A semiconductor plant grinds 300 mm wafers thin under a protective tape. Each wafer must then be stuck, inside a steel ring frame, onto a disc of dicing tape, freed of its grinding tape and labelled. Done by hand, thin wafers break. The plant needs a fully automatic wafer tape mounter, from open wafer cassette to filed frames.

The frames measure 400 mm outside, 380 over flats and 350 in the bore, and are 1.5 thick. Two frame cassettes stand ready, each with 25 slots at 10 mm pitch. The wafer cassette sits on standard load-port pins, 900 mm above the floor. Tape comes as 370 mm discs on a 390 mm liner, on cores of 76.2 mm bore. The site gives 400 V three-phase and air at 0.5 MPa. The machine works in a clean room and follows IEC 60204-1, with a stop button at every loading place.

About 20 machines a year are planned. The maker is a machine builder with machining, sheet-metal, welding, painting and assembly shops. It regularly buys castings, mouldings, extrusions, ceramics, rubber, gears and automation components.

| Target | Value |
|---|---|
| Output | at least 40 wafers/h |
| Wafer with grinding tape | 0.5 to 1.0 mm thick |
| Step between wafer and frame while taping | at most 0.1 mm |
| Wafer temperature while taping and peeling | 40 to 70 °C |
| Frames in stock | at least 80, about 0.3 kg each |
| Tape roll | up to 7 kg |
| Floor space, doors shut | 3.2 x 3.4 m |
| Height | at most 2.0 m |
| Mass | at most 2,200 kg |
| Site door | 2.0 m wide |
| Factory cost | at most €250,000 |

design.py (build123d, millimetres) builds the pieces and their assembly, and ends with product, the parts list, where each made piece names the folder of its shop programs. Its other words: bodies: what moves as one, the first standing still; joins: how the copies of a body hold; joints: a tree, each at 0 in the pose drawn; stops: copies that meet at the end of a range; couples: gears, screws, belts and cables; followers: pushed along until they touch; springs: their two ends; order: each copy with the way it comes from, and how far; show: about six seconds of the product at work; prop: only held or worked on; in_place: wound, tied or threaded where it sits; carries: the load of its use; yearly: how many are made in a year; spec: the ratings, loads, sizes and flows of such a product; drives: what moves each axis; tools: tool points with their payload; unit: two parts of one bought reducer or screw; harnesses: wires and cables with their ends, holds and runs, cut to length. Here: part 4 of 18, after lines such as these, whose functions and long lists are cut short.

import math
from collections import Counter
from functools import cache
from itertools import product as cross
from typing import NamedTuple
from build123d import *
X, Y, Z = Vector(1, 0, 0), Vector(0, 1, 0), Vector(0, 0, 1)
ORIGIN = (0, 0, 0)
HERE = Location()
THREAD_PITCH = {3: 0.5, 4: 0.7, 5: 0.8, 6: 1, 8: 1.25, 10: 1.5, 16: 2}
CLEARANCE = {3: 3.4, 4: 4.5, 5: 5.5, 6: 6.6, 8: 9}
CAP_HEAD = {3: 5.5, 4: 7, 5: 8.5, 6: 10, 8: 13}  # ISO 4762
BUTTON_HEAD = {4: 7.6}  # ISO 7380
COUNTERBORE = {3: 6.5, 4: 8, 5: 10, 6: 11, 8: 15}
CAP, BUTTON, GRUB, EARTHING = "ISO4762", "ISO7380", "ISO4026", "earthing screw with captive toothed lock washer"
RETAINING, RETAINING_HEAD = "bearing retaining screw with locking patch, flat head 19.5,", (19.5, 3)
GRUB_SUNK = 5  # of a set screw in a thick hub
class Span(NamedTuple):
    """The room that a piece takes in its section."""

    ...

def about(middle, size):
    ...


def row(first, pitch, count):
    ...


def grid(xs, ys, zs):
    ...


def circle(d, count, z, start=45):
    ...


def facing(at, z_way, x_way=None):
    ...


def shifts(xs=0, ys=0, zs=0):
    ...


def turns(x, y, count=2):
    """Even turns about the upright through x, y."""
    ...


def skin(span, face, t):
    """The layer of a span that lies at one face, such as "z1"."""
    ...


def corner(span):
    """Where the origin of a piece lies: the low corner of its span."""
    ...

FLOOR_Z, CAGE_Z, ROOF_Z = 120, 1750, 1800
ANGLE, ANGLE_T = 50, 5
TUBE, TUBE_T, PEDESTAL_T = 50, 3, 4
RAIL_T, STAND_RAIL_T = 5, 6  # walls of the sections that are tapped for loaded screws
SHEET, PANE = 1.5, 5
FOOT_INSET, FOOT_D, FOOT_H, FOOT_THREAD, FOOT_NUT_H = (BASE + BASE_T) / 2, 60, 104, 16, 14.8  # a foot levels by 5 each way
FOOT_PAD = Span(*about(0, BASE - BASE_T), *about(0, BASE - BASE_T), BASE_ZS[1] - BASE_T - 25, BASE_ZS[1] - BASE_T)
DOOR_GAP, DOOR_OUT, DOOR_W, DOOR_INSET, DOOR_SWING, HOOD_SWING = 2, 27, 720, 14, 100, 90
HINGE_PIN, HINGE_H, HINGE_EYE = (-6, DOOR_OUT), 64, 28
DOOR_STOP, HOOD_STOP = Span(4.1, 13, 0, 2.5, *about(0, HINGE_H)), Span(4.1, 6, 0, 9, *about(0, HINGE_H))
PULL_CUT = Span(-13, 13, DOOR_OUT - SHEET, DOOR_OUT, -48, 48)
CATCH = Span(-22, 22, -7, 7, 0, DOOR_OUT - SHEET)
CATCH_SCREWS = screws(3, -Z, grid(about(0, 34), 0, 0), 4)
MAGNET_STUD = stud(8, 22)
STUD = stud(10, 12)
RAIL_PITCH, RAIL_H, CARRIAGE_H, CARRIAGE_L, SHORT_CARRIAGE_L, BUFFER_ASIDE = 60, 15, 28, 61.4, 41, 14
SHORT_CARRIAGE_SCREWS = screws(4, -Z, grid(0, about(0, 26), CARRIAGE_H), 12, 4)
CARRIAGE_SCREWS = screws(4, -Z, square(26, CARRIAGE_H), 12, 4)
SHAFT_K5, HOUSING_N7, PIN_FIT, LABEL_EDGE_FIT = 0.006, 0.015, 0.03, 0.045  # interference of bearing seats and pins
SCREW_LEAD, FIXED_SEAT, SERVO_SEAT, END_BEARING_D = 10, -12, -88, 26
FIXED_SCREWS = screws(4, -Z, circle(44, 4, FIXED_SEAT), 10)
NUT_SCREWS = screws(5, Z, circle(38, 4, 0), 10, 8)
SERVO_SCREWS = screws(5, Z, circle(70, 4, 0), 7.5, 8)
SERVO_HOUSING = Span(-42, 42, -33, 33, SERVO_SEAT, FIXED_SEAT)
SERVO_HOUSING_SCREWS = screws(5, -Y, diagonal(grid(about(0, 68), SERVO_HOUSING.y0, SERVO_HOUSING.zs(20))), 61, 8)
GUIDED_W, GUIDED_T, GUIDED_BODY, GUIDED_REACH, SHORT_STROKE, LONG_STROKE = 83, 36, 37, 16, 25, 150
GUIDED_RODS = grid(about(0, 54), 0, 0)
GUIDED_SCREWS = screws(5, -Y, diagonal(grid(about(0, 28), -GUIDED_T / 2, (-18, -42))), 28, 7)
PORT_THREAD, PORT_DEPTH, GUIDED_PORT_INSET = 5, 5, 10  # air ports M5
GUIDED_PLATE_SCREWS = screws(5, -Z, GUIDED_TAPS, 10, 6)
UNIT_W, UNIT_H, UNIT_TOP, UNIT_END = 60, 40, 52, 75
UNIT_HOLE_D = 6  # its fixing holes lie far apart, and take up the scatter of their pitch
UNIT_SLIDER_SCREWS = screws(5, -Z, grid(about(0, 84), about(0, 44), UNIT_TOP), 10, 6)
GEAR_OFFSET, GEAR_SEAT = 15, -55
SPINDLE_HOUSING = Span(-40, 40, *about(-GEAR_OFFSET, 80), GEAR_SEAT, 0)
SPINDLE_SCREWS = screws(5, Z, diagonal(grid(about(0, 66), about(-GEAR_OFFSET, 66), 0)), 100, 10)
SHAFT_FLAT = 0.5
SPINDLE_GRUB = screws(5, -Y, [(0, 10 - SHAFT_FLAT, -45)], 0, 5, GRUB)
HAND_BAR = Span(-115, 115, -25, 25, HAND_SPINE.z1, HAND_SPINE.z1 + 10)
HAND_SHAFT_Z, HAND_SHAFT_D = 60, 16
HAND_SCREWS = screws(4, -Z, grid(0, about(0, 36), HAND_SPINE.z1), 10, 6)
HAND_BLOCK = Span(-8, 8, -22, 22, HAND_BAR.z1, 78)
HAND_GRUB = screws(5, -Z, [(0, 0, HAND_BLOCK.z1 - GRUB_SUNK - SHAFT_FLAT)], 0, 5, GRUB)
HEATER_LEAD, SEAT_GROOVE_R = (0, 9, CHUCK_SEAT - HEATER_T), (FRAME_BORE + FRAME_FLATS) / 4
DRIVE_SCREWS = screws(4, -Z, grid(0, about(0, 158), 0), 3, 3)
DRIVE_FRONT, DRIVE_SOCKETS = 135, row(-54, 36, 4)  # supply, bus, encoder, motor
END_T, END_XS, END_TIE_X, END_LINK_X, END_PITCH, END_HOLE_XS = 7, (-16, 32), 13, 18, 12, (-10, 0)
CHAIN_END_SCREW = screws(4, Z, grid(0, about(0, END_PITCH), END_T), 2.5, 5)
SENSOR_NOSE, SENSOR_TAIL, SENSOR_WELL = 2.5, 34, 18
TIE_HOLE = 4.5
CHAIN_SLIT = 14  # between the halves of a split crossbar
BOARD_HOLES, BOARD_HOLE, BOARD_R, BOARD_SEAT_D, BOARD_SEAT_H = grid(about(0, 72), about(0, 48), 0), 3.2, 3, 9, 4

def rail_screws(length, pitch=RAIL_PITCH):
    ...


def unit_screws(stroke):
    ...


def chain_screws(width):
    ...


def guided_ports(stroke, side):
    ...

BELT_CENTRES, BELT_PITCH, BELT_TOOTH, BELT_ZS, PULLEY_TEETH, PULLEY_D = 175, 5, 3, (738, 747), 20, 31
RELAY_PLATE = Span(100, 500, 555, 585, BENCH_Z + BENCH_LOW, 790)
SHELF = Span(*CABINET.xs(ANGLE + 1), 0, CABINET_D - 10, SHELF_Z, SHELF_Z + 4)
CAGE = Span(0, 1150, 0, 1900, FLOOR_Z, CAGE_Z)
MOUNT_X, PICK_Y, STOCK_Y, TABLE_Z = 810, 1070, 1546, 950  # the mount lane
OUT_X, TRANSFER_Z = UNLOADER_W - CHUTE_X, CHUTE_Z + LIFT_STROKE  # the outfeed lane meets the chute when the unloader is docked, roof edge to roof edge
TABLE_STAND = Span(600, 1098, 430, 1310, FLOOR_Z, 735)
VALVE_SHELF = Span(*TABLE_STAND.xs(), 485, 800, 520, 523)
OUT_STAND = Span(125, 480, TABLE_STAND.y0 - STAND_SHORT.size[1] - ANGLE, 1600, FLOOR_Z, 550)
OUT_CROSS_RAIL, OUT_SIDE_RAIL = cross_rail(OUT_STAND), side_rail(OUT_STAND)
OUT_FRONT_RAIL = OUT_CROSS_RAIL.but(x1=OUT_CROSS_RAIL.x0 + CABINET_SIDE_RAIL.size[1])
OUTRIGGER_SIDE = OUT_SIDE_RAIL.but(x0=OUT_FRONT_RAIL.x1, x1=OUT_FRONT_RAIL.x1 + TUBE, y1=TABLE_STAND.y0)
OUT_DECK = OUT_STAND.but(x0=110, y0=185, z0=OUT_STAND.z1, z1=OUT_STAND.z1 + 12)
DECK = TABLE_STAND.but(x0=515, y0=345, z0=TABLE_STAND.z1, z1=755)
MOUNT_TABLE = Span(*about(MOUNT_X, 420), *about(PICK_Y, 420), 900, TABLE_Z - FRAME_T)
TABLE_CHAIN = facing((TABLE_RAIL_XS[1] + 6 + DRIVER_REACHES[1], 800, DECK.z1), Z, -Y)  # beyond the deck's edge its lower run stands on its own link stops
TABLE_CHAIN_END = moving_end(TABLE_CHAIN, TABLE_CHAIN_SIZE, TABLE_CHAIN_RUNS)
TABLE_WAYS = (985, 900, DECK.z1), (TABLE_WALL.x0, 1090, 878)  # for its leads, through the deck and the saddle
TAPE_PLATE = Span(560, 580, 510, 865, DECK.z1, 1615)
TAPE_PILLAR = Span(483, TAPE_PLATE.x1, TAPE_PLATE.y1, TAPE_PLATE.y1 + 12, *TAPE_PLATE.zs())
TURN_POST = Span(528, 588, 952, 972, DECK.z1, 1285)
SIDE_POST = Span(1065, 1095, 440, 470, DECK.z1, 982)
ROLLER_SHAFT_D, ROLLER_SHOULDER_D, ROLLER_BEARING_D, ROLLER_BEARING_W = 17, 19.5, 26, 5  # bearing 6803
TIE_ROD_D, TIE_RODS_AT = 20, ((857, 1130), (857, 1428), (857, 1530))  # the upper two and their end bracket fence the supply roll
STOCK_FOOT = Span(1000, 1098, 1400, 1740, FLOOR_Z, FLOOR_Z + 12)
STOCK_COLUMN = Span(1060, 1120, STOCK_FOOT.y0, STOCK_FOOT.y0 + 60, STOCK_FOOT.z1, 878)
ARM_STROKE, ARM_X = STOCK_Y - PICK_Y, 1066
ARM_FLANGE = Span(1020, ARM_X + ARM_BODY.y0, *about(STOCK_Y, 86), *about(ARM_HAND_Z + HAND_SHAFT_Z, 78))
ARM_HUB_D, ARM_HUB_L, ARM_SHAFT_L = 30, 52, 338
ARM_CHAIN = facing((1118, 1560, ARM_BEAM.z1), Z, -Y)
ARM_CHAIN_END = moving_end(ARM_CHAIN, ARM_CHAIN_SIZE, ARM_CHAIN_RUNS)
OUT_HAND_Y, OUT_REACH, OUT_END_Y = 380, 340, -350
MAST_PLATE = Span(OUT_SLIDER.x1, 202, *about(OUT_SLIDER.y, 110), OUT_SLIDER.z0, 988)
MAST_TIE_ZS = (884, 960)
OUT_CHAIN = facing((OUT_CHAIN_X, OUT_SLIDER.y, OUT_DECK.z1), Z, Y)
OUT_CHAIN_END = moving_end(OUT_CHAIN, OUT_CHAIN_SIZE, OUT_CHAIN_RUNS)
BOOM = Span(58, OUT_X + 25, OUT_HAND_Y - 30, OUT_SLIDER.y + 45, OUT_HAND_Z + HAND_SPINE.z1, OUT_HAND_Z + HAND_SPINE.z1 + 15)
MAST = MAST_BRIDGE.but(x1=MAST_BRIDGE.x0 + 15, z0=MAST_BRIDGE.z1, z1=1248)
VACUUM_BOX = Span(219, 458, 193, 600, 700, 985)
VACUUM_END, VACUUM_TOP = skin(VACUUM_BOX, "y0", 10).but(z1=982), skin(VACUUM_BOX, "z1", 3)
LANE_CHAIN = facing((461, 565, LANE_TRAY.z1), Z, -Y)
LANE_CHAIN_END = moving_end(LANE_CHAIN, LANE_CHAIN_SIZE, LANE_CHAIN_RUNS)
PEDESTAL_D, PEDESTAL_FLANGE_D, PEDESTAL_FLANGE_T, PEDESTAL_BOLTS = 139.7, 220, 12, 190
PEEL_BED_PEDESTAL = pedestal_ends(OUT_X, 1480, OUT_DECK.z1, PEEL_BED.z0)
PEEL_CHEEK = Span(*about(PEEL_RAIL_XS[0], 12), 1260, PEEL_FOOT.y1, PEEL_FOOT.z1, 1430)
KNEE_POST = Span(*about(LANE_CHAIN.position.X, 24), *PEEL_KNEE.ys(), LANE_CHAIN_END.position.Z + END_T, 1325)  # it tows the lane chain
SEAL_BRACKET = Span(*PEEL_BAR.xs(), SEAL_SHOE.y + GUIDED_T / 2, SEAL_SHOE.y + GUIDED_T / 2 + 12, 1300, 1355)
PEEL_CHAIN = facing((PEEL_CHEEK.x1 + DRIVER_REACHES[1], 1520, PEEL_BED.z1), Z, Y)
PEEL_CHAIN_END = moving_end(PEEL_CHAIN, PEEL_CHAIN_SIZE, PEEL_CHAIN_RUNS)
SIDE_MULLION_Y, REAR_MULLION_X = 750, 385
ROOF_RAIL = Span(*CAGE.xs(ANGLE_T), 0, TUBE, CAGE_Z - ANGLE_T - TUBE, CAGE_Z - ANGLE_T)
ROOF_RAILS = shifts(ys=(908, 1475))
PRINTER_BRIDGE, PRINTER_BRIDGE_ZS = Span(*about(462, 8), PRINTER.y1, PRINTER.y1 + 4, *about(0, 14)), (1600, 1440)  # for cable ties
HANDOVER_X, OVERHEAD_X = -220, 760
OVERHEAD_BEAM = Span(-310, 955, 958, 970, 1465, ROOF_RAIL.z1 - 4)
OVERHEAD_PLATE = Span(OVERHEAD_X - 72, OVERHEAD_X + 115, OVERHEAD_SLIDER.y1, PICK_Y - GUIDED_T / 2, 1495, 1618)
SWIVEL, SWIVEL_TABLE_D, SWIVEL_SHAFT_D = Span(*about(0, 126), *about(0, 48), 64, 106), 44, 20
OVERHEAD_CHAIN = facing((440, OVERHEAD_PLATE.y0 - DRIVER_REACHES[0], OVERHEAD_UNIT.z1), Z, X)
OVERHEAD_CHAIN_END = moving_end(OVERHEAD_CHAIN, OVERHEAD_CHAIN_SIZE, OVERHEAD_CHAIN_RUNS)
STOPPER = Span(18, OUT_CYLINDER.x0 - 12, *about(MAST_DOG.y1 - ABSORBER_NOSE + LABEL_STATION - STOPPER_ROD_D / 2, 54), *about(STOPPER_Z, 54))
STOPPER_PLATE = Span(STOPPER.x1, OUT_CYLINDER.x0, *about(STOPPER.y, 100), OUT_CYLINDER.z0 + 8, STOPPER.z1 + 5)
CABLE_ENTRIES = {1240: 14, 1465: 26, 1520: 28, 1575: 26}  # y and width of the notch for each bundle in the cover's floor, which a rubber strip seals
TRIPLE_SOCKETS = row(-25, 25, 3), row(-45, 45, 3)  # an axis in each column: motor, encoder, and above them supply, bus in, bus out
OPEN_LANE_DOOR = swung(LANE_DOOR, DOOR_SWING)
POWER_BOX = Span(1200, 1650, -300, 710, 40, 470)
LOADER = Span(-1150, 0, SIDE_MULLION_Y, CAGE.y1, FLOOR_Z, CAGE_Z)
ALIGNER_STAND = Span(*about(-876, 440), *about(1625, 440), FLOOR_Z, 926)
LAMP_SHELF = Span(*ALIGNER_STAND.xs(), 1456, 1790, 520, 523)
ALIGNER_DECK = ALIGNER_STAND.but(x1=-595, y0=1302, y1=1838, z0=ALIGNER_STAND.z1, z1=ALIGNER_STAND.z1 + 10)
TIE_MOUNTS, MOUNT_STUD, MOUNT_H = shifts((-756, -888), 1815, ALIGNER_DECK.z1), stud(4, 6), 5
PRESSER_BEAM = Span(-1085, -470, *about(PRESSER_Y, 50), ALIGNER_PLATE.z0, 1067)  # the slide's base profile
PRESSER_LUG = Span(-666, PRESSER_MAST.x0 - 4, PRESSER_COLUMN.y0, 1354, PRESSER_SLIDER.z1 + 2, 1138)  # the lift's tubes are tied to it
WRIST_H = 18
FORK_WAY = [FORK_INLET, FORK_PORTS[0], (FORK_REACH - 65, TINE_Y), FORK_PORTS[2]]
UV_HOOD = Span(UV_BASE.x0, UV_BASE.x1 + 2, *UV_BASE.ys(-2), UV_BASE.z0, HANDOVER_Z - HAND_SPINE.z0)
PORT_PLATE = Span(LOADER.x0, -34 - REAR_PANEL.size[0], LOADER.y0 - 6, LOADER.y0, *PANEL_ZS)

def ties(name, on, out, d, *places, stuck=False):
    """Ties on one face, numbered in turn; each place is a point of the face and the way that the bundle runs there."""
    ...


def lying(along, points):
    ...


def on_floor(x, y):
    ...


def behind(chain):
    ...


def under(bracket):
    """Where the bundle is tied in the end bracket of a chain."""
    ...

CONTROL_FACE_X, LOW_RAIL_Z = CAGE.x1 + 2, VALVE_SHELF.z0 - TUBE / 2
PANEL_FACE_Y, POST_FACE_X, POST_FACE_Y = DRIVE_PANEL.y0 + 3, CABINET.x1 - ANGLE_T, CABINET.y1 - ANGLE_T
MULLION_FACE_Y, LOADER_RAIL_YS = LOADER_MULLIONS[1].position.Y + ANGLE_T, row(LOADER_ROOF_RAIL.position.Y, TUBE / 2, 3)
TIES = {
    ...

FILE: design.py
    **ties("relay plate", "Relay plate-1", Y, 8, ((150, RELAY_PLATE.y1, 680), X), stuck=True),
    **ties("front post", "Corner post-2", -X, 4, *lying(Z, grid(POST_FACE_X, 25, (420, 800, 1180))), stuck=True),
    **ties("shelf way", "Shelf-1", Z, 12, ((1020, 330, SHELF.z1), Y)),
    **ties("shelf", "Shelf-1", Z, 4, ((985, 340, SHELF.z1), Y), ((820, 205, SHELF.z1), X), ((620, 103, SHELF.z1), X)),
    **ties("plate end", "Shelf-1", Z, 6, ((335, 150, SHELF.z1), Y), ((240, 250, SHELF.z1), Y)),
    # Mounter: servo cables
    **ties("servo panel", "Control panel-1", X, 26, ((CONTROL_FACE_X, 1520, 1250), Z)),
    **ties("servo column", "Stock column-1", X, 24, *lying(Z, grid(STOCK_COLUMN.x1, STOCK_COLUMN.y, (740, 540))), stuck=True),
    **ties("servo", "Mounter floor-1", Z, 23, (on_floor(990, 1355), X), (on_floor(830, 1200), Y)),
    **ties("table servo", "Mounter floor-1", Z, 10, *lying(Y, [on_floor(780, 900), on_floor(740, 620)])),
    **ties("table leg", "Table stand leg-1", X, 10, *lying(Z, grid(TABLE_STAND.x0 + ANGLE, TABLE_STAND.y0 + STAND_RAIL_T / 2, (300, 610)))),
    **ties("arm servo", "Mounter floor-1", Z, 10, (on_floor(960, 1000), X)),
    **ties("arm rail", "Table stand side rail-4", X, 10, ((TABLE_STAND.x1, 950, LOW_RAIL_Z), Z), stuck=True),
    **ties("lane servos", "Mounter floor-1", Z, 15, (on_floor(660, 1080), X)),
    **ties("lane servo rail", "Outfeed stand side rail-2", X, 15, ((OUT_STAND.x1, 1100, OUT_SIDE_RAIL.z), Z), stuck=True),
    **ties("peel servo", "Peel bed pedestal-2", Y, 10, *lying(Z, grid(OUT_X, PICK_Y + PEDESTAL_D / 2, (780, 950))), stuck=True),
    **ties("mullion", "Notched mullion-1", Y, 16, *lying(Z, grid(1118, CAGE.y1 - SIDE_MULLION_Y + ANGLE_T, (1420, 1620)))),
    # Mounter: mains
    **ties("power panel", "Control panel-1", X, 24, ((CONTROL_FACE_X, 1465, 1230), Z)),
    **ties("power leg", "Table stand leg-4", X, 24, *lying(Z, grid(TABLE_STAND.x1, 1285, (650, 380)))),
    **ties("power", "Mounter floor-1", Z, 24, (on_floor(1065, 1130), Y), (on_floor(1065, 860), Y)),
    **ties("power front", "Mounter floor-1", Z, 17, (on_floor(975, 560), Y), (on_floor(1000, 290), Y)),
    **ties("power lane", "Mounter floor-1", Z, 18, *lying(X, [on_floor(900, 750), on_floor(660, 800)])),
    **ties("power rail", "Outfeed stand side rail-2", X, 18, ((OUT_STAND.x1, 835, OUT_SIDE_RAIL.z), Z), stuck=True),
    **ties("tape plate", "Tape plate-1", -X, 12, *lying(Z, grid(TAPE_PLATE.x0, 828, (880, 1160, 1390)))),
    **ties("power deck", "Outfeed deck-1", Z, 14, *lying(Y, grid(408, (980, 1190), OUT_DECK.z1))),
    **ties("peel riser", "Peel bed pedestal-1", -Y, 13, *lying(Z, grid(OUT_X, PEEL_BED_PEDESTAL[0].position.Y - PEDESTAL_D / 2, (720, 940))), stuck=True),
    **ties("peel foot", "Peel bed-1", Z, 13, (behind(PEEL_CHAIN), Y)),
    **ties("peel head", "Chain end-4", -Z, 13, (under(PEEL_CHAIN_END), Y)),
    **ties("cheek", "Peel cheek-1", X, 12, *lying(Y, grid(PEEL_CHEEK.x1, (1640, 1430), 1280))),
    **ties("seal", "Seal bracket-1", -Y, 10, ((215, SEAL_BRACKET.y0, 1330), X)),
    **ties("top bar", "Tie rod-1", Y, 4, *lying(X, grid(row(850, -100, 3), TIE_RODS_AT[0][0] + TIE_ROD_D / 2, TIE_RODS_AT[0][1]))),
    **ties("web side", "Tape plate-1", X, 8, *lying(Y, grid(TAPE_PLATE.x1, (750, 610, 535), 1132))),
    **ties("box top", "Vacuum box top-1", Z, 8, ((390, 395, VACUUM_BOX.z1), X)),
    **ties("lane foot", "Stand pad-3", Z, 4, (behind(LANE_CHAIN), -Y), stuck=True),
    **ties("lane head", "Chain end-6", -Z, 4, (under(LANE_CHAIN_END), -Y)),
    **ties("knee", "Peel knee-1", Y, 4, *lying(Z, grid(KNEE_POST.x, KNEE_POST.y1, (1160, 1240))), stuck=True),
    **ties("seal tubes", "Valve shelf-1", Z, 7, ((695, 790, VALVE_SHELF.z1), Y)),
    **ties("seal rail", "Table stand side rail-2", -X, 7, *lying(Y, grid(TABLE_STAND.x0, (960, 1200), LOW_RAIL_Z))),
    **ties("table rail", "Table stand side rail-4", -X, 9, ((TABLE_STAND.x1 - ANGLE, 1060, VALVE_SHELF.z0 - STAND_RAIL_T / 2), Y)),
    **ties("table way", "Deck-1", -Z, 9, ((985, 990, DECK.z0), Y)),
    **ties("table foot", "Deck-1", Z, 9, (behind(TABLE_CHAIN), -Y)),
    **ties("transformer top", "Transformer box-1", Z, 10, ((1290, 280, POWER_BOX.z1), X), stuck=True),
    **ties("table head", "Wide chain end-2", -Z, 9, (under(TABLE_CHAIN_END), -Y)),
    **ties("over chain", "Mount table-1", -Z, 9, ((TABLE_CHAIN.position.X, 1046, MOUNT_TABLE.z0), Y), stuck=True),
    **ties("under table", "Mount table-1", -Z, 9, ((872, TABLE_WAYS[1][1], MOUNT_TABLE.z0), X), stuck=True),
    **ties("table vacuum", "Deck-1", -Z, 4, ((740, 640, DECK.z0), Y), ((820, 1000, DECK.z0), Y)),
    **ties("power post", "Corner post-5", -X, 6, *lying(Z, grid(CAGE.x1 - ANGLE_T, 34, row(320, 420, 4)))),
    **ties("power head", "Cage end sill-3", Y, 6, *lying(X, grid((1000, 640), ANGLE_T, 1730))),
    **ties("power sill", "Mounter floor-1", Z, 15, *lying(X, [on_floor(850, 125), on_floor(560, 120)])),
    **ties("feeder", "Notched mullion-1", X, 12, *lying(Z, grid(CAGE.x1, 1185, (800, 560))), stuck=True),
    **ties("feeder panel", "Control panel-1", X, 12, ((CONTROL_FACE_X, 1240, 1205), Z)),
    **ties("cabinet", "Control panel-1", X, 12, ((CONTROL_FACE_X, 1470, 1500), Y), ((CONTROL_FACE_X, 1590, 1345), Y), ((CONTROL_FACE_X, 1830, 1420), Z)),
    # Mounter: signals
    **ties("signal panel", "Control panel-1", X, 24, ((CONTROL_FACE_X, 1575, 1230), Z)),
    **ties("signal column", "Stock column-2", X, 24, *lying(Z, grid(STOCK_COLUMN.x1, STOCK_FOOT.y1 - 30, (740, 540))), stuck=True),
    **ties("lift loop", "Stock column-2", Y, 4, ((STOCK_COLUMN.x + 10, STOCK_FOOT.y1, 590), Z)),
    **ties("signal rear", "Mounter floor-1", Z, 23, *lying(X, [on_floor(1000, 1810), on_floor(660, 1810)])),
    **ties("rear mullion", "Mullion-2", X, 9, *lying(Z, grid(REAR_MULLION_X + ANGLE_T, CAGE.y1 - 32, (330, 800, 1200, 1440, 1620))), stuck=True),
    **ties("ioniser rail", "Roof rail-2", Y, 4, ((560, ROOF_RAILS[1].position.Y + TUBE, ROOF_RAIL.z), X), stuck=True),
    **ties("ioniser mullion", "Mullion-2", -Y, 4, *lying(Z, grid(REAR_MULLION_X + 40, CAGE.y1 - ANGLE_T, (1140, 1380, 1620))), stuck=True),
    **ties("signal", "Mounter floor-1", Z, 20, *lying(Y, [on_floor(560, y) for y in (1640, 1350, 980, 660, 320)])),
    **ties("bus rail", "Outfeed stand side rail-2", X, 9, ((OUT_STAND.x1, 480, OUT_SIDE_RAIL.z), Z), stuck=True),
    **ties("bus shelf", "Valve shelf-1", Z, 9, ((800, 490, VALVE_SHELF.z1), X), stuck=True),
    **ties("side floor", "Mounter floor-1", Z, 7, (on_floor(280, 560), X)),
    **ties("side mullion", "Mullion-1", X, 4, *lying(Z, grid(ANGLE_T, SIDE_MULLION_Y - 28, row(320, 255, 6))), stuck=True),
    **ties("signal sill", "Mounter floor-1", Z, 12, *lying(X, [on_floor(720, 85), on_floor(1000, 85)])),
    **ties("signal post", "Corner post-5", Y, 9, *lying(Z, grid(CAGE.x1 - 34, ANGLE_T, row(300, 420, 4)))),
    **ties("signal head", "Cage end sill-3", -Z, 6, *lying(X, grid((940, 660), 36, CAGE_Z - ANGLE_T)), stuck=True),
    **ties("lane door", "Lane door-1", -Plane(OPEN_LANE_DOOR).y_dir, 4, (tuple((OPEN_LANE_DOOR * Pos(60, PULL_CUT.y0, 120)).position), Z), stuck=True),
    **ties("tape head", "Cage side sill-4", -X, 7, ((CAGE.x1 - ANGLE_T, 260, 1715), Y), stuck=True),
    **ties("guard rail post", "Side guard post-1", -Y, 5, ((SIDE_POST.x, SIDE_POST.y0, 900), Z)),
    **ties("guard rail leg", "Table stand leg-3", -Y, 5, ((TABLE_STAND.x1 - 25, TABLE_STAND.y0, 420), Z), stuck=True),
    # Mounter: tubes
    **ties("valves", "Valve shelf-1", Z, 18, ((745, 794, VALVE_SHELF.z1), Y)),
    **ties("ejectors", "Outfeed deck-1", Z, 14, ((400, 470, OUT_DECK.z1), Y)),
    **ties("reeds", "Vacuum box end-1", Y, 4, ((VACUUM_BOX.x0 + 20, VACUUM_END.y1, 880), Z), stuck=True),
    **ties("lane", "Outfeed deck-1", Z, 22, *lying(Y, grid(462, (680, 960), OUT_DECK.z1)), stuck=True),
    **ties("peel vacuum", "Outfeed deck-1", Z, 7, ((232, 1150, OUT_DECK.z1), Y)),
    **ties("post", "Turnover post-1", -Y, 14, ((545, TURN_POST.y0, 880), Z), stuck=True),
    **ties("pillar", "Tape pillar-1", -Y, 14, *lying(Z, grid(538, TAPE_PILLAR.y0, (1190, 1420))), stuck=True),  # clear of both lanes
    **ties("rotary", "Deck-1", Z, 8, ((538, 1190, DECK.z1), Y)),
    **ties("beam", "Overhead beam-1", -Y, 13, ((400, OVERHEAD_BEAM.y0, 1560), X), stuck=True),
    **ties("overhead foot", "Overhead unit-1", Z, 10, (behind(OVERHEAD_CHAIN), X)),
    **ties("overhead head", "Chain end-5", -Z, 13, (under(OVERHEAD_CHAIN_END), X)),
    **ties("overhead plate", "Overhead plate-1", Y, 8, ((OVERHEAD_PLATE.x0 + 14, OVERHEAD_PLATE.y1, OVERHEAD_PLATE.z1 - 8), Z)),
    **ties("neck", "Swivel unit-1", Y, 10, ((OVERHEAD_X + 10, PICK_Y + SWIVEL.y1, 1308), X), stuck=True),
    **ties("printer", "Label printer-1", Y, 8, *lying(Z, grid(PRINTER_BRIDGE.x, PRINTER_BRIDGE.y1, PRINTER_BRIDGE_ZS))),
    **ties("arm tubes", "Table stand leg-4", Y, 8, ((TABLE_STAND.x1 - 25, TABLE_STAND.y1, 640), Z)),
    **ties("arm tube rail", "Table stand side rail-4", Z, 8, ((TABLE_STAND.x1 - 38, 1130, VALVE_SHELF.z0), Y)),
    **ties("arm column", "Stock column-1", X, 8, ((STOCK_COLUMN.x1, STOCK_COLUMN.y, 860), Y), stuck=True),
    **ties("arm foot", "Arm beam-1", Z, 8, (behind(ARM_CHAIN), -Y)),
    **ties("arm head", "Chain end-2", -Z, 8, (under(ARM_CHAIN_END), -Y)),
    **ties("arm cylinder", "Arm cylinder-1", X, 8, ((ARM_X + GUIDED_T / 2, STOCK_Y, 1064), Y), stuck=True),
    **ties("arm shaft", "Arm flange-1", -Y, 4, ((978, STOCK_Y - ARM_HUB_D / 2, ARM_FLANGE.z), X)),
    **ties("outfeed foot", "Outfeed deck-1", Z, 8, (behind(OUT_CHAIN), Y)),
    **ties("stopper deck", "Outfeed deck-1", Z, 7, ((140, STOPPER.y - 20, OUT_DECK.z1), X), stuck=True),
    **ties("stopper plate", "Stopper plate-1", -X, 7, ((STOPPER_PLATE.x0, STOPPER.y, 790), Z), stuck=True),
    **ties("outfeed head", "Chain end-3", -Z, 8, (under(OUT_CHAIN_END), Y)),
    **ties("mast edge", "Mast plate-1", -Y, 8, *lying(Z, grid(MAST_PLATE.x, MAST_PLATE.y0, MAST_TIE_ZS))),
    **ties("mast", "Mast-1", -X, 8, ((MAST.x0, MAST.y0 + 14, 1100), Z)),
    **ties("boom", "Outfeed boom-1", -Z, 4, ((BOOM.x0 + 34, 560, BOOM.z0), Y), ((220, OUT_HAND_Y, BOOM.z0), X)),
    **ties("front rail", "Cabinet side rail-5", -Y, 24, ((330, OUT_FRONT_RAIL.y0, OUT_FRONT_RAIL.z), X), stuck=True),
    **ties("outrigger", "Stand short rail-5", Z, 24, ((OUTRIGGER_SIDE.x, 300, OUTRIGGER_SIDE.z1), Y)),
    **ties("hose floor", "Mounter floor-1", Z, 24, (on_floor(260, 100), X)),
    **ties("outfeed tubes", "Cabinet side rail-5", Z, 14, ((540, OUT_FRONT_RAIL.y, OUT_FRONT_RAIL.z1), Y), stuck=True),
    **ties("air", "Outfeed deck-1", Z, 20, ((400, 670, OUT_DECK.z1), Y)),
    **ties("air leg", "Outfeed stand side rail-1", -X, 8, *lying(Y, grid(OUT_STAND.x0, (600, 300), OUT_SIDE_RAIL.z)), stuck=True),
    **ties("notch", "Notched post-1", X, 8, ((ANGLE_T, 25, 850), Z), stuck=True),
    # Wafer loader
    **ties("mount", "Tie mount-2", Z, 31, (tuple(TIE_MOUNTS[1].position + Z * MOUNT_H), X)),
    **ties("left mount", "Tie mount-1", Z, 32, (tuple(TIE_MOUNTS[0].position + Z * MOUNT_H), X)),
    **ties("deck 1", "Aligner deck-1", Z, 32, ((-1047, 1750, ALIGNER_DECK.z1), Y), stuck=True),
    **ties("deck 2", "Aligner deck-1", Z, 32, ((-622, 1700, ALIGNER_DECK.z1), Y)),
    **ties("deck edge", "Aligner deck-1", Z, 12, ((-612, 1430, ALIGNER_DECK.z1), Y)),
    **ties("deck link", "Aligner deck-1", Z, 5, ((-800, 1645, ALIGNER_DECK.z1), X)),
    **ties("presser deck", "Aligner deck-1", Z, 7, *lying(X, grid((-985, -800), 1346, ALIGNER_DECK.z1)), stuck=True),
    **ties("presser beam", "Presser slide-1", Y, 7, ((-780, PRESSER_BEAM.y1, PRESSER_BEAM.z0 + 28), X), stuck=True),
    **ties("presser lug", "Presser column-1", Y, 7, ((PRESSER_LUG.x, PRESSER_LUG.y1, PRESSER_LUG.z), X), stuck=True),
    **ties("presser valves", "Aligner deck-1", Z, 10, ((-1040, 1385, ALIGNER_DECK.z1), Y), stuck=True),
    **ties("left leg", "Aligner stand leg-4", X, 8, ((ALIGNER_STAND.x1, 1828, 680), Z), stuck=True),
    **ties("inner leg", "Aligner stand leg-3", -Y, 4, ((-680, ALIGNER_STAND.y0, 680), Z), stuck=True),
    **ties("lamp leg", "Aligner stand leg-3", X, 6, ((ALIGNER_STAND.x1, 1420, 790), Y), stuck=True),
    **ties("hood", "Lamp chamber hood-1", Y, 11, ((-330, UV_HOOD.y1, 1010), Z)),
    **ties("hood cable", "Lamp chamber hood-1", Y, 6, ((-385, UV_HOOD.y1, 1010), Z)),
    **ties("hood top", "Lamp chamber hood-1", Z, 4, ((-130, 1180, UV_HOOD.z1), Y)),
    **ties("lamp shelf", "Lamp shelf-1", Z, 10, *lying(Y, grid(-995, (1640, 1480), LAMP_SHELF.z1))),
    **ties("board", "Lamp shelf-1", Z, 12, ((-940, 1650, LAMP_SHELF.z1), Y)),
    **ties("shelf edge", "Lamp shelf-1", Z, 10, *lying(Y, grid((-950, -905), 1465, LAMP_SHELF.z1))),
    **ties("guard leg", "Aligner stand leg-1", X, 16, ((ALIGNER_STAND.x0 + TUBE, 1420, 760), Y), stuck=True),
    **ties("camera leg", "Aligner stand leg-1", X, 16, ((ALIGNER_STAND.x0 + TUBE, 1420, 810), Y), stuck=True),
    **ties("guard riser", "Mullion-4", Y, 16, *lying(Z, grid(-1132, MULLION_FACE_Y, (1240, 1560))), stuck=True),
    **ties("camera riser", "Mullion-4", Y, 16, *lying(Z, grid(-1112, MULLION_FACE_Y, (1260, 1540))), stuck=True),
    **ties("camera rail", "Roof rail-4", -Z, 5, ((-900, LOADER_RAIL_YS[1], ROOF_RAIL.z0), X), stuck=True),
    **ties("guard rail", "Roof rail-4", Y, 9, *lying(X, grid((-980, -720), LOADER_RAIL_YS[2], ROOF_RAIL.z)), stuck=True),
    **ties("door post", "Mullion-3", -Y, 6, *lying(Z, grid(-415, LOADER.y1 - ANGLE_T, row(1600, -440, 4))), stuck=True),
    **ties("port", "Port plate-1", Y, 10, *lying(Z, grid(-820, PORT_PLATE.y1, (680, 320)))),
    **ties("port head", "Port plate-1", Y, 4, *lying(X, grid((-980, -760), PORT_PLATE.y1, 1330)), stuck=True),
    **ties("port edge", "Port plate-1", Y, 8, ((-660, PORT_PLATE.y1, 1200), Z), stuck=True),
    **ties("loader floor", "Loader floor-1", Z, 10, *lying(Y, grid(-940, (920, 1250), FLOOR_Z)), stuck=True),
}

# ---------------------------------------------------------------- Features

CUT = Mode.SUBTRACT
FROM_BASE = (Align.CENTER, Align.CENTER, Align.MIN)
SKETCH_PLANE = {"x": Plane.YZ, "y": Plane.XZ, "z": Plane.XY}


def listed(points):
    return points if isinstance(points, list) else [points]


def block(span, each=(HERE,), mode=Mode.ADD):
    with Locations(*[place * corner(span) for place in each]):
        Box(*span.size, align=Align.MIN, mode=mode)


def pocket(span, each=(HERE,)):
    block(span, each, CUT)


def prism(axis, ends, outline, r=0, each=(HERE,), mode=Mode.ADD):
    """An outline on the other two axes, its corners rounded to r, extruded between two places on the axis."""
    way = -1 if axis == "y" else 1
    with BuildPart(mode=Mode.PRIVATE) as feature:
        with BuildSketch(SKETCH_PLANE[axis].offset(way * ends[0])) as sketch:
            with BuildLine():
                Polyline(*outline, close=True)
            make_face()
            if r:
                fillet(sketch.vertices(), r)
        extrude(amount=ends[1] - ends[0], dir=SKETCH_PLANE[axis].z_dir * way)
    with Locations(*each):
        add(feature.part, mode=mode)


def rounded(span, axis, r, each=(HERE,), mode=Mode.ADD):
    """A block whose edges along the axis are rounded."""
    sides = {"x": span.xs(), "y": span.ys(), "z": span.zs()}
    ends = sides.pop(axis)
    (u0, u1), (v0, v1) = sides.values()
    prism(axis, ends, [(u0, v0), (u1, v0), (u1, v1), (u0, v1)], r, each, mode)


def window(span, axis, r, each=(HERE,)):
    rounded(span, axis, r, each, CUT)


def boss(points, way, d, length, mode=Mode.ADD):
    with Locations(*[facing(point, way) for point in listed(points)]):
        Cylinder(d / 2, length, align=FROM_BASE, mode=mode)


def bore(points, way, d, depth):
    boss(points, way, d, depth, CUT)


def hexagon(points, way, flats, length, mode=Mode.ADD):
    outline = [point[:2] for point in circle(flats / math.cos(math.pi / 6), 6, 0, 0)]
    prism("z", (0, length), outline, each=[facing(point, way) for point in listed(points)], mode=mode)


def cover_screws(points, way, d=7):
    """The pan heads of a bought unit's own screws."""
    boss(points, way, d, 2)
    hexagon([tuple(Vector(point) + way) for point in listed(points)], way, 2.5, 1, CUT)


def revolved(profile, each=(HERE,), mode=Mode.ADD):
    """A profile of (radius, z) turned about z."""
    with BuildPart(mode=Mode.PRIVATE) as feature:
        with BuildSketch(Plane.XZ):
            with BuildLine():
                Polyline(*profile, close=True)
            make_face()
        revolve(axis=Axis.Z)
    with Locations(*each):
        add(feature.part, mode=mode)


def turned(start, *steps, hole=0, edge=0.5, each=(HERE,)):
    """Steps of (diameter, z at its end) from z = start, with both ends chamfered."""
    outside, z = [], start
    for d, end in steps:
        outside += [(d / 2, z), (d / 2, end)]
        z = end
    (r0, _), (r1, _) = outside[0], outside[-1]
    if edge:
        outside = [(r0 - edge, start), (r0, start + edge), *outside[1:-1], (r1, z - edge), (r1 - edge, z)]
    revolved([(hole / 2, start), *outside, (hole / 2, z)], each)


def angle_bar(span, legs, t=ANGLE_T):
    """Stock angle whose legs lie at two faces of the span."""
    for face in legs.split():
        block(skin(span, face, t))


def box_tube(span, axis, t=TUBE_T):
    """Cold-formed hollow section, its corners rounded to two walls outside."""
    rounded(span, axis, 2 * t)
    window(span.inset(**{other: t for other in "xyz" if other != axis}), axis, t)


def folded(span, face, flanges, t=SHEET, **depths):
    """Sheet at one face of the span, with flanges bent at an inside radius of one thickness; they fill the span unless a depth is named."""
    inward = lambda side: 1 if side[1] == "0" else -1
    web = skin(span, face, t).but(**{side: getattr(span, side) + 2 * t * inward(side) for side in flanges.split()})
    block(web)
    for side in flanges.split():
        along = next(axis for axis in "xyz" if axis not in (face[0], side[0]))
        depth = depths.get(side, span.size["xyz".index(face[0])])

        def at(u, v):
            point = {side[0]: getattr(span, side) + u * inward(side), face[0]: getattr(span, face) + v * inward(face), along: getattr(web, along + "0")}
            return Vector(point["x"], point["y"], point["z"])

        outer, inner = 2 * t * (1 - math.sqrt(0.5)), t * (2 - math.sqrt(0.5))
        section = Wire([
            Edge.make_three_point_arc(at(2 * t, 0), at(outer, outer), at(0, 2 * t)),
            *Wire.make_polygon([at(0, 2 * t), at(0, depth), at(t, depth), at(t, 2 * t)], close=False).edges(),
            Edge.make_three_point_arc(at(t, 2 * t), at(inner, inner), at(2 * t, t)),
            Edge.make_line(at(2 * t, t), at(2 * t, 0)),
        ])
        add(Solid.extrude(Face(section), {"x": X, "y": Y, "z": Z}[along] * web.size["xyz".index(along)]))


def holes_for(fixing, d, start, depth, each):
    """Holes on the axes of a set of screws; a piece that stands in several places gets those of each."""
    with Locations(*[place.inverse() * seat * Pos(0, 0, start) for place in each for seat in fixing.seats]):
        Cylinder(d / 2, depth, align=FROM_BASE, mode=CUT)


def clear(*fixings, each=(HERE,)):
    for fixing in fixings:
        holes_for(fixing, CLEARANCE[fixing.d], -fixing.grip, fixing.grip, each)


def counterbore(*fixings, each=(HERE,), depth=60):
    clear(*fixings, each=each)
    for fixing in fixings:
        holes_for(fixing, COUNTERBORE[fixing.d], -fixing.grip - depth, depth, each)


def tap_depth(fixing):
    return fixing.length - fixing.grip + math.ceil(6 * THREAD_PITCH[fixing.d]) / 2


def tap(*fixings, each=(HERE,), depth=None, sunk=0):
    for fixing in fixings:
        lead = sunk + 1 if fixing.kind == GRUB else 0
        holes_for(fixing, fixing.d, -lead, (depth or tap_depth(fixing)) + lead, each)


def tie_holes(copy, t, face=None):
    """A hole at each side of every bundle that is tied to this plate."""
    for tie in TIES.values():
        if tie.on == copy and not tie.stuck and face in (None, tie.out):
            aside = tie.along.cross(tie.out) * (math.ceil(tie.d / 2) + TIE_HOLE / 2)
            bore([tuple(Vector(tie.at) + aside * side) for side in (-1, 1)], -tie.out, TIE_HOLE, t)


def board_seats(fixing, t):
    """Embossed standoffs under a circuit board."""
    top, foot = BOARD_SEAT_D / 2, BOARD_SEAT_D / 2 + BOARD_SEAT_H
    revolved([(0, 0), (top, 0), (foot, BOARD_SEAT_H), (0, BOARD_SEAT_H)], fixing.seats)
    revolved([(0, t), (top, t), (foot, BOARD_SEAT_H + t), (0, BOARD_SEAT_H + t)], fixing.seats, CUT)
    tap(fixing)


def sensor_seat(point, way):
    """An M8 x 0.5 thread at the floor of a well, so that a sensor lies flush with the far face."""
    bore(point, way, SENSOR_WELL, SENSOR_TAIL)
    bore(point, -way, 8, SENSOR_NOSE)


def frame_seat(table, r=SEAT_GROOVE_R, width=6):
    """A vacuum groove under the ring frame, and its port from below."""
    inner, outer = about(r, width)
    revolved([(inner, 0), (outer, 0), (outer, -1), (inner, -1)], [Pos(table.x, table.y, table.z1)], CUT)
    bore((table.x, table.y - r, table.z0), Z, 4.2, table.size[2])
    bore((table.x, table.y - r, table.z0), Z, PORT_THREAD, 2 * PORT_DEPTH)


def fork_way(width, depth, mode):
    """The branched band in the fork's underside that leads the vacuum from the wrist to the three ports."""
    with BuildPart(mode=Mode.PRIVATE) as band:
        with BuildSketch(Plane.XY.offset(WRIST_H)):
            for start, end in zip(FORK_WAY, FORK_WAY[1:]):
                SlotCenterPoint((Vector(start) + Vector(end)) / 2, end, width)
            mirror(about=Plane.XZ)
        extrude(amount=depth, dir=Z)
    add(band.part, mode=mode)


def pulley(hub, hole):
    """A flanged timing pulley."""
    turned(-2, (36, -0.5), (PULLEY_D, 9.5), (36, 11), hub, hole=hole, edge=0.3)
    bore(circle(PULLEY_D - 1, PULLEY_TEETH, -0.5, 9), Z, BELT_TOOTH + 0.2, 10)


@cache
def make_screw(kind, d, length):
    with BuildPart() as part:
        if kind == GRUB:
            turned(-length, (d, 0))
            hexagon(ORIGIN, -Z, d / 2, d / 2, CUT)
        elif kind == EARTHING:
            turned(-length, (d, 0), (2.2 * d, 1), edge=0.3)
            pocket(Span(0.95 * d, 1.2 * d, -0.4, 0.4, 0, 1), turns(0, 0, 12))  # teeth of the washer
            hexagon((0, 0, 1), Z, 1.6 * d, 0.7 * d)
        elif kind == RETAINING:
            turned(-length, (d, 0), RETAINING_HEAD)
            hexagon((0, 0, RETAINING_HEAD[1]), -Z, d / 2, d / 2, CUT)
        elif kind == BUTTON:
            revolved([(0, -length), (d / 2, -length), (d / 2, 0), (BUTTON_HEAD[d] / 2, 0), (BUTTON_HEAD[d] / 2, 0.1 * d), (0.7 * d, 0.35 * d), (0.4 * d, 0.55 * d), (0, 0.55 * d)])
            hexagon((0, 0, 0.55 * d), -Z, 0.6 * d, 0.35 * d, CUT)
        else:
            turned(-length, (d, 0), (CAP_HEAD[d], d), edge=0.1 * d)
            hexagon((0, 0, d), -Z, 0.8 * d, 0.55 * d, CUT)
    return part.part


def rail(length, pitch=RAIL_PITCH):
    block(Span(*about(0, length), -7.5, 7.5, 0, RAIL_H))
    pocket(Span(*about(0, length), 5.5, 7.5, 6, 10), turns(0, 0))
    counterbore(rail_screws(length, pitch))


def carriage(length, fixing):
    block(Span(*about(0, length - 22), -17, 17, 4.3, CARRIAGE_H))
    block(Span(*about(0, length), -16.5, 16.5, 4.3, CARRIAGE_H - 4))  # return caps and wipers
    pocket(Span(*about(0, length), -7.55, 7.55, 0, RAIL_H + 0.05))
    block(Span(*about(0, length), 5.55, 8, 6.05, 9.95), turns(0, 0))
    tap(fixing)


def ball_screw(thread):
    turned(-55, (10, -40), (12, 0), (16, thread), (10 + SHAFT_K5, thread + 11))


def guided_body(stroke):
    length = GUIDED_BODY + stroke
    rounded(Span(*about(0, GUIDED_W), *about(0, GUIDED_T), -length, 0), "z", 2)
    bore(GUIDED_RODS, -Z, 12.1, length)
    bore(ORIGIN, -Z, 10.1, length - 4)
    pocket(Span(-2, 2, GUIDED_T / 2 - 4, GUIDED_T / 2, -length, 0), shifts((-5, 5)))  # switch grooves
    counterbore(GUIDED_SCREWS)
    for side in (-1, 1):
        bore(guided_ports(stroke, side), X * -side, PORT_THREAD, PORT_DEPTH)


def guided_rods(stroke):
    rounded(Span(-40.5, 40.5, -15, 15, GUIDED_REACH - 10, GUIDED_REACH), "z", 2)
    with Locations((0, 0, GUIDED_REACH - 10)):
        boss(GUIDED_RODS, -Z, 12, GUIDED_BODY + stroke)
        boss(ORIGIN, -Z, 10, GUIDED_BODY + stroke)
    tap(GUIDED_PLATE_SCREWS, depth=10)


def linear_unit(stroke):
    body = Span(0, stroke + 2 * UNIT_END, *about(0, UNIT_W), 0, UNIT_H)
    rounded(body, "x", 2)
    pocket(Span(*body.xs(24), -2, 2, UNIT_H - 12, UNIT_H), shifts(ys=about(0, 44)))
    rounded(Span(-90, 0, -19, 19, 1, UNIT_H - 1), "x", 5)  # motor
    fixing = unit_screws(stroke)
    counterbore(fixing)
    holes_for(fixing, UNIT_HOLE_D, -fixing.grip, fixing.grip, (HERE,))

def unit_slider():
    rounded(Span(-50, 50, *about(0, UNIT_W), UNIT_H + 0.05, UNIT_TOP), "z", 2)
    block(Span(-50, 50, -1.95, 1.95, UNIT_H - 11, UNIT_H + 1), shifts(ys=about(0, 44)))
    tap(UNIT_SLIDER_SCREWS)


def servo_case(length):
    rounded(Span(-30, 30, -30, 30, -7.5, 0), "z", 3)
    turned(-length, (56, 30 - length), (59, -7.5), (50, 3))
    block(Span(-10, 10, 26, 39, 5 - length, 50 - length))  # plugs
    bore((0, 0, 3), -Z, 14.1, 33)
    clear(SERVO_SCREWS)


def spindle(*steps):
    """A spindle with its journal for two bearings 6004 and a socket for the gearhead's shaft."""
    turned(-52, (20 + SHAFT_K5, 0), *steps)
    bore((0, 0, -52), Z, 10, 30)
    tap(SPINDLE_GRUB)


def studded(*steps):
    """A shaft that screws in by its own end, with spanner flats on its first step."""
    turned(-STUD.length, (STUD.d, 0), *steps)
    half = steps[0][0] / 2
    pocket(Span(half - 1.5, half, -half, half, 4, 14), turns(0, 0))


def screw_flats(shaft, *grubs):
    """A flat on a hand's shaft under each of its set screws."""
    zs = tuple((shaft.inverse() * seat).position.Z for grub in grubs for seat in grub.seats)
    pocket(Span(HAND_SHAFT_D / 2 - SHAFT_FLAT, HAND_SHAFT_D, *about(0, HAND_SHAFT_D), *about(0, 12)), shifts(zs=zs))


def hand_carrier(blocks):
    b = HAND_BLOCK
    rounded(HAND_BAR.but(x1=blocks[-1].position.X + 10), "z", 3)
    prism("x", b.xs(), [(b.y0, b.z0), (b.y1, b.z0), (b.y1, b.z1 - 2), (b.y1 - 2, b.z1), (b.y0 + 2, b.z1), (b.y0, b.z1 - 2)], each=blocks)
    bore((HAND_BAR.x0, 0, HAND_SHAFT_Z), X, HAND_SHAFT_D, HAND_BAR.size[0])
    clear(HAND_SCREWS)
    tap(HAND_GRUB.on(*blocks), sunk=GRUB_SUNK)


def pedestal(height):
    turned(0, (PEDESTAL_D, height - PEDESTAL_FLANGE_T), hole=PEDESTAL_D - 2 * PEDESTAL_T, edge=0)
    bore((0, 0, 60), Y, 40, PEDESTAL_D)  # cable way


def drive_case(axes):
    xs = about(0, 15 + 25 * axes)
    block(Span(*xs, -84, 84, 0, 3))
    rounded(Span(*xs, -73, 73, 3, 135), "z", 2)
    pocket(Span(-8, 8, -15, 15, DRIVE_FRONT - 2, DRIVE_FRONT), shifts(*TRIPLE_SOCKETS))
    clear(DRIVE_SCREWS)


def hinge_leaf(stop, swing):
    block(Span(*about(HINGE_PIN[0], 6), 0, DOOR_OUT, *about(0, HINGE_H)))
    boss((*HINGE_PIN, -HINGE_H / 2), Z, 10, HINGE_H)
    pocket(Span(*about(HINGE_PIN[0], 12), DOOR_OUT - 8, DOOR_OUT + 6, *about(0, HINGE_EYE + 0.1)))
    boss((*HINGE_PIN, -HINGE_H / 2), Z, 5, HINGE_H)
    block(stop, [Pos(*HINGE_PIN) * Rot(0, 0, swing)])


def slit_flanges(span, along):
    """The two flanges at x0 and x1 are each bent in two lengths."""
    middle = about(getattr(span, along), SHEET)
    for side in ("x0", "x1"):
        pocket(skin(span, side, 2 * SHEET).but(**{f"{along}0": middle[0], f"{along}1": middle[1]}))


def cable_notches(zs, wider=0):
    for y, width in CABLE_ENTRIES.items():
        window(Span(CAGE.x1 - 30, CAGE.x1 + 2 + width + wider, *about(y, width + 2 * wider), *zs), "z", width / 2 - 1)


def door_pan(span, pulls):
    folded(span, "y1", "x0 x1 z0 z1")
    pocket(PULL_CUT, pulls)


def drag_chain(width, high, radius, lower, upper, pitch, split=False):
    """The lower run lies on z = 0 from x = 0 to the bend at x = lower; the upper run comes back by upper."""
    top = 2 * radius + high
    for wall, side, mode in ((0, 0, Mode.ADD), (2.5, 5, CUT)):
        with BuildPart(mode=Mode.PRIVATE) as band:
            turned(side - width / 2, (top - 2 * wall, width / 2 - side), hole=top - 2 * high + 2 * wall, edge=0, each=[facing((lower, 0, top / 2), Y)])
            pocket(Span(lower - top, lower, -width, width, 0, top))
            block(Span(0, lower, *about(0, width - 2 * side), wall, high - wall))
            block(Span(lower - upper, lower, *about(0, width - 2 * side), top - high + wall, top - wall))
        add(band.part, mode=mode)
    gap = Span(*about(0, 0.55 * pitch), *about(0, width - 10), -0.6 * high, 0.6 * high)
    bend = int(math.pi * radius / pitch)
    links = shifts(row(lower - pitch / 2, -pitch, int(lower / pitch) - 1), 0, high / 2) + shifts(row(lower - pitch / 2, -pitch, int(upper / pitch) or 1), 0, top - high / 2)
    links += [Pos(lower, 0, top / 2) * Rot(0, 180 * (k + 0.5) / bend, 0) * Pos(0, 0, radius) for k in range(bend)]
    pocket(gap, links)
    if split:
        slit = Span(lower - upper, lower + top, *about(0, CHAIN_SLIT), high / 2, top)
        with BuildPart(mode=Mode.PRIVATE) as outside:
            block(slit.but(x0=lower))
            block(slit.but(z0=top - high / 2))
            bore((lower, slit.y0, top / 2), Y, top - high, CHAIN_SLIT)
        add(outside.part, mode=CUT)
    pocket(Span(0, 20, *gap.ys(), high / 2, high))
    clear(chain_screws(width))


def end_bracket(width, cheek):
    """A plate on the chain's back, and two cheeks that snap onto the pivots of its last link."""
    block(Span(*END_XS, *about(0, width + 4), 0, END_T))
    rounded(Span(END_TIE_X, END_XS[1], *about(0, width + 4), -cheek, END_T), "y", 5)
    pocket(Span(END_TIE_X, END_XS[1], *about(0, width + 0.1), -cheek, 0))
    pocket(Span(END_LINK_X, END_XS[1], *about(0, width + 0.1), 0, 0.05))
    window(Span(*about(END_TIE_X, TIE_HOLE), *about(0, 9), 0, END_T), "z", 2, shifts(ys=about(0, 16.5)))  # for the tie
    counterbore(CHAIN_END_SCREW.on(*shifts(END_HOLE_XS)))


def slotted_duct(span, axis):
    """Wiring duct with its lid, lying along x or y, slotted through both sides."""
    block(span)
    pocket(span.inset(**{other: 2 for other in "xyz" if other != axis}))
    first, count = getattr(span, axis + "0") + 8, int(span.size["xy".index(axis)] // 20)
    slot = span.inset(z=9).but(**{axis + "0": first, axis + "1": first + 8})
    pocket(slot, shifts(**{axis + "s": row(0, 20, count)}))


# ---------------------------------------------------------------- Pieces. Used in several places


@cache
def make_foot_pad():
    with BuildPart() as part:
        block(FOOT_PAD)
        bore((0, 0, FOOT_PAD.z0), Z, FOOT_THREAD, FOOT_PAD.size[2])
    return part.part


@cache
def make_levelling_foot():
    with BuildPart() as part:
        revolved([(0, 0), (FOOT_D / 2, 0), (FOOT_D / 2, 6), (20, 12), (18, 18), (0, 18)])
        hexagon((0, 0, 18), Z, 19, 8)
        turned(18, (FOOT_THREAD, FOOT_H))
        hexagon((0, 0, FOOT_PAD.z0), -Z, 24, FOOT_NUT_H)
    return part.part


@cache
def make_roof_spacer():
    with BuildPart() as part:
        turned(0, (10, 28), (22, ROOF_Z - SHEET - CAGE_Z), hole=5.5)
    return part.part


@cache
def make_hinge_leaf():
    with BuildPart() as part:
        hinge_leaf(DOOR_STOP, DOOR_SWING)
        cover_screws(grid(HINGE_PIN[0] - 3, 10, about(0, HINGE_H - 18)), -X, 6)
    return part.part


@cache
def make_hood_hinge_leaf():
    with BuildPart() as part:
        hinge_leaf(HOOD_STOP, HOOD_SWING)
    return part.part


@cache
def make_hinge_eye():
    with BuildPart() as part:
        boss((*HINGE_PIN, -HINGE_EYE / 2), Z, 8, HINGE_EYE)
        block(Span(HINGE_PIN[0], 0, DOOR_OUT - 4, DOOR_OUT, *about(0, HINGE_EYE)))
        block(Span(-2, 0, 8, DOOR_OUT, *about(0, HINGE_EYE)))
        bore((*HINGE_PIN, -HINGE_EYE / 2), Z, 5.1, HINGE_EYE)
    return part.part


@cache
def make_door_pull():
    with BuildPart() as part:
        rounded(Span(*PULL_CUT.xs(-3), DOOR_OUT, DOOR_OUT + 2, *PULL_CUT.zs(-4)), "y", 5)
        block(PULL_CUT.inset(x=0.1, z=0.1).but(y0=10))
        prism("z", (-10, 10), [(PULL_CUT.x0 - 0.5, PULL_CUT.y0), (PULL_CUT.x0 + 1, 19), (PULL_CUT.x1 - 1, 19), (PULL_CUT.x1 + 0.5, PULL_CUT.y0)])  # barbs
        window(PULL_CUT.inset(x=1.5, z=1.5).but(y0=11.5, y1=DOOR_OUT + 2), "y", 3)
    return part.part


@cache
def make_door_catch():
    with BuildPart() as part:
        block(CATCH.but(z1=4))
        block(CATCH.inset(x=10))
        clear(CATCH_SCREWS)
    return part.part


@cache
def make_door_magnet():
    with BuildPart() as part:
        turned(-MAGNET_STUD.length, (MAGNET_STUD.d, 0), (16, CATCH.z1))
        hexagon(ORIGIN, Z, 17, 6)
    return part.part


@cache
def make_rail_carriage():
    with BuildPart() as part:
        carriage(CARRIAGE_L, CARRIAGE_SCREWS)
    return part.part


@cache
def make_short_carriage():
    with BuildPart() as part:
        carriage(SHORT_CARRIAGE_L, SHORT_CARRIAGE_SCREWS)
    return part.part


@cache
def make_ball_nut():
    with BuildPart() as part:
        turned(-10, (48, 0), (28, 47), hole=16)
        pocket(Span(-25, 25, 20, 25, -10, 0), turns(0, 0))
        clear(NUT_SCREWS)
    return part.part


@cache
def make_fixed_support():
    with BuildPart() as part:
        turned(-29, (36, FIXED_SEAT), (54, -2), hole=20.1)
        pocket(Span(-28, 28, 22, 28, FIXED_SEAT, 0), turns(0, 0, 4))
        clear(FIXED_SCREWS)
    return part.part


@cache
def make_fixed_support_rings():
    with BuildPart() as part:
        turned(-31, (20, 0), hole=12)
    return part.part


@cache
def make_screw_lock_nut():
    with BuildPart() as part:
        hexagon((0, 0, -39), Z, 19, 8)
        bore((0, 0, -39), Z, 12, 8)
    return part.part


@cache
def make_end_bearing_outer():
    with BuildPart() as part:
        turned(0, (END_BEARING_D, 8), hole=15.2, edge=0.3)
    return part.part


@cache
def make_end_bearing_inner():
    with BuildPart() as part:
        turned(0, (15.1, 8), hole=10, edge=0)
    return part.part


@cache
def make_coupling():
    with BuildPart() as part:
        turned(-70, (26, -59), (23, -53), (26, -42), hole=10)
        bore((0, 0, -70), Z, 14, 13)
    return part.part


@cache
def make_servo_housing():
    with BuildPart() as part:
        block(SERVO_HOUSING)
        bore((0, 0, SERVO_SEAT), Z, 36, SERVO_HOUSING.size[2])
        bore((0, 0, SERVO_SEAT), Z, 50, 4)
        bore((0, 0, -56), Y, 24, SERVO_HOUSING.y1)  # for the coupling's key
        tap(FIXED_SCREWS, SERVO_SCREWS.on(Pos(0, 0, SERVO_SEAT)))
        counterbore(SERVO_HOUSING_SCREWS)
    return part.part


@cache
def make_short_cylinder():
    with BuildPart() as part:
        guided_body(SHORT_STROKE)
    return part.part


@cache
def make_short_cylinder_rods():
    with BuildPart() as part:
        guided_rods(SHORT_STROKE)
    return part.part


@cache
def make_unit_slider():
    with BuildPart() as part:
        unit_slider()
    return part.part


@cache
def make_spindle_housing():
    with BuildPart() as part:
        rounded(SPINDLE_HOUSING, "z", 4)
        bore(ORIGIN, -Z, 37, -GEAR_SEAT)
        bore(ORIGIN, -Z, 42 - HOUSING_N7, 12)
        bore((0, 0, GEAR_SEAT), Z, 42 - HOUSING_N7, 31)
        bore((0, 0, -45), Y, 7, SPINDLE_HOUSING.y1)  # for the set screw
        clear(SPINDLE_SCREWS)
    return part.part


@cache
def make_spindle_bearing_outer():
    with BuildPart() as part:
        turned(0, (42, 12), hole=27.1, edge=0.3)
    return part.part


@cache
def make_spindle_bearing_inner():
    with BuildPart() as part:
        turned(0, (27, 12), hole=20, edge=0)
    return part.part


@cache
def make_roller_bearing_outer():
    with BuildPart() as part:
        turned(0, (ROLLER_BEARING_D, ROLLER_BEARING_W), hole=20, edge=0.3)
    return part.part


@cache
def make_roller_bearing_inner():
    with BuildPart() as part:
        turned(0, (19.9, ROLLER_BEARING_W), hole=ROLLER_SHAFT_D, edge=0)
    return part.part


@cache
def make_gear_motor():
    with BuildPart() as part:
        rounded(SPINDLE_HOUSING.but(z0=GEAR_SEAT - 45, z1=GEAR_SEAT), "z", 5)
        turned(GEAR_SEAT - 125, (78, GEAR_SEAT - 40), edge=4, each=[Pos(0, -GEAR_OFFSET)])
        bore((0, 0, GEAR_SEAT), -Z, 10.1, 20)
        clear(SPINDLE_SCREWS)
    return part.part


@cache
def make_gear_motor_shaft():
    with BuildPart() as part:
        turned(GEAR_SEAT - 20, (10, GEAR_SEAT + 30))
        pocket(Span(-5, 5, 5 - SHAFT_FLAT, 5, GEAR_SEAT + 3, GEAR_SEAT + 30))
    return part.part


@cache
def make_torque_motor():
    with BuildPart() as part:
        add(make_gear_motor())
        rounded(Span(-27, 27, -GEAR_OFFSET - 62, -GEAR_OFFSET - 30, GEAR_SEAT - 112, GEAR_SEAT - 52), "y", 4)  # the regulator hangs under it, clear of the outfeed lane
        boss((0, -GEAR_OFFSET - 62, GEAR_SEAT - 82), -Y, 14, 6)  # its knob sets the torque
    return part.part
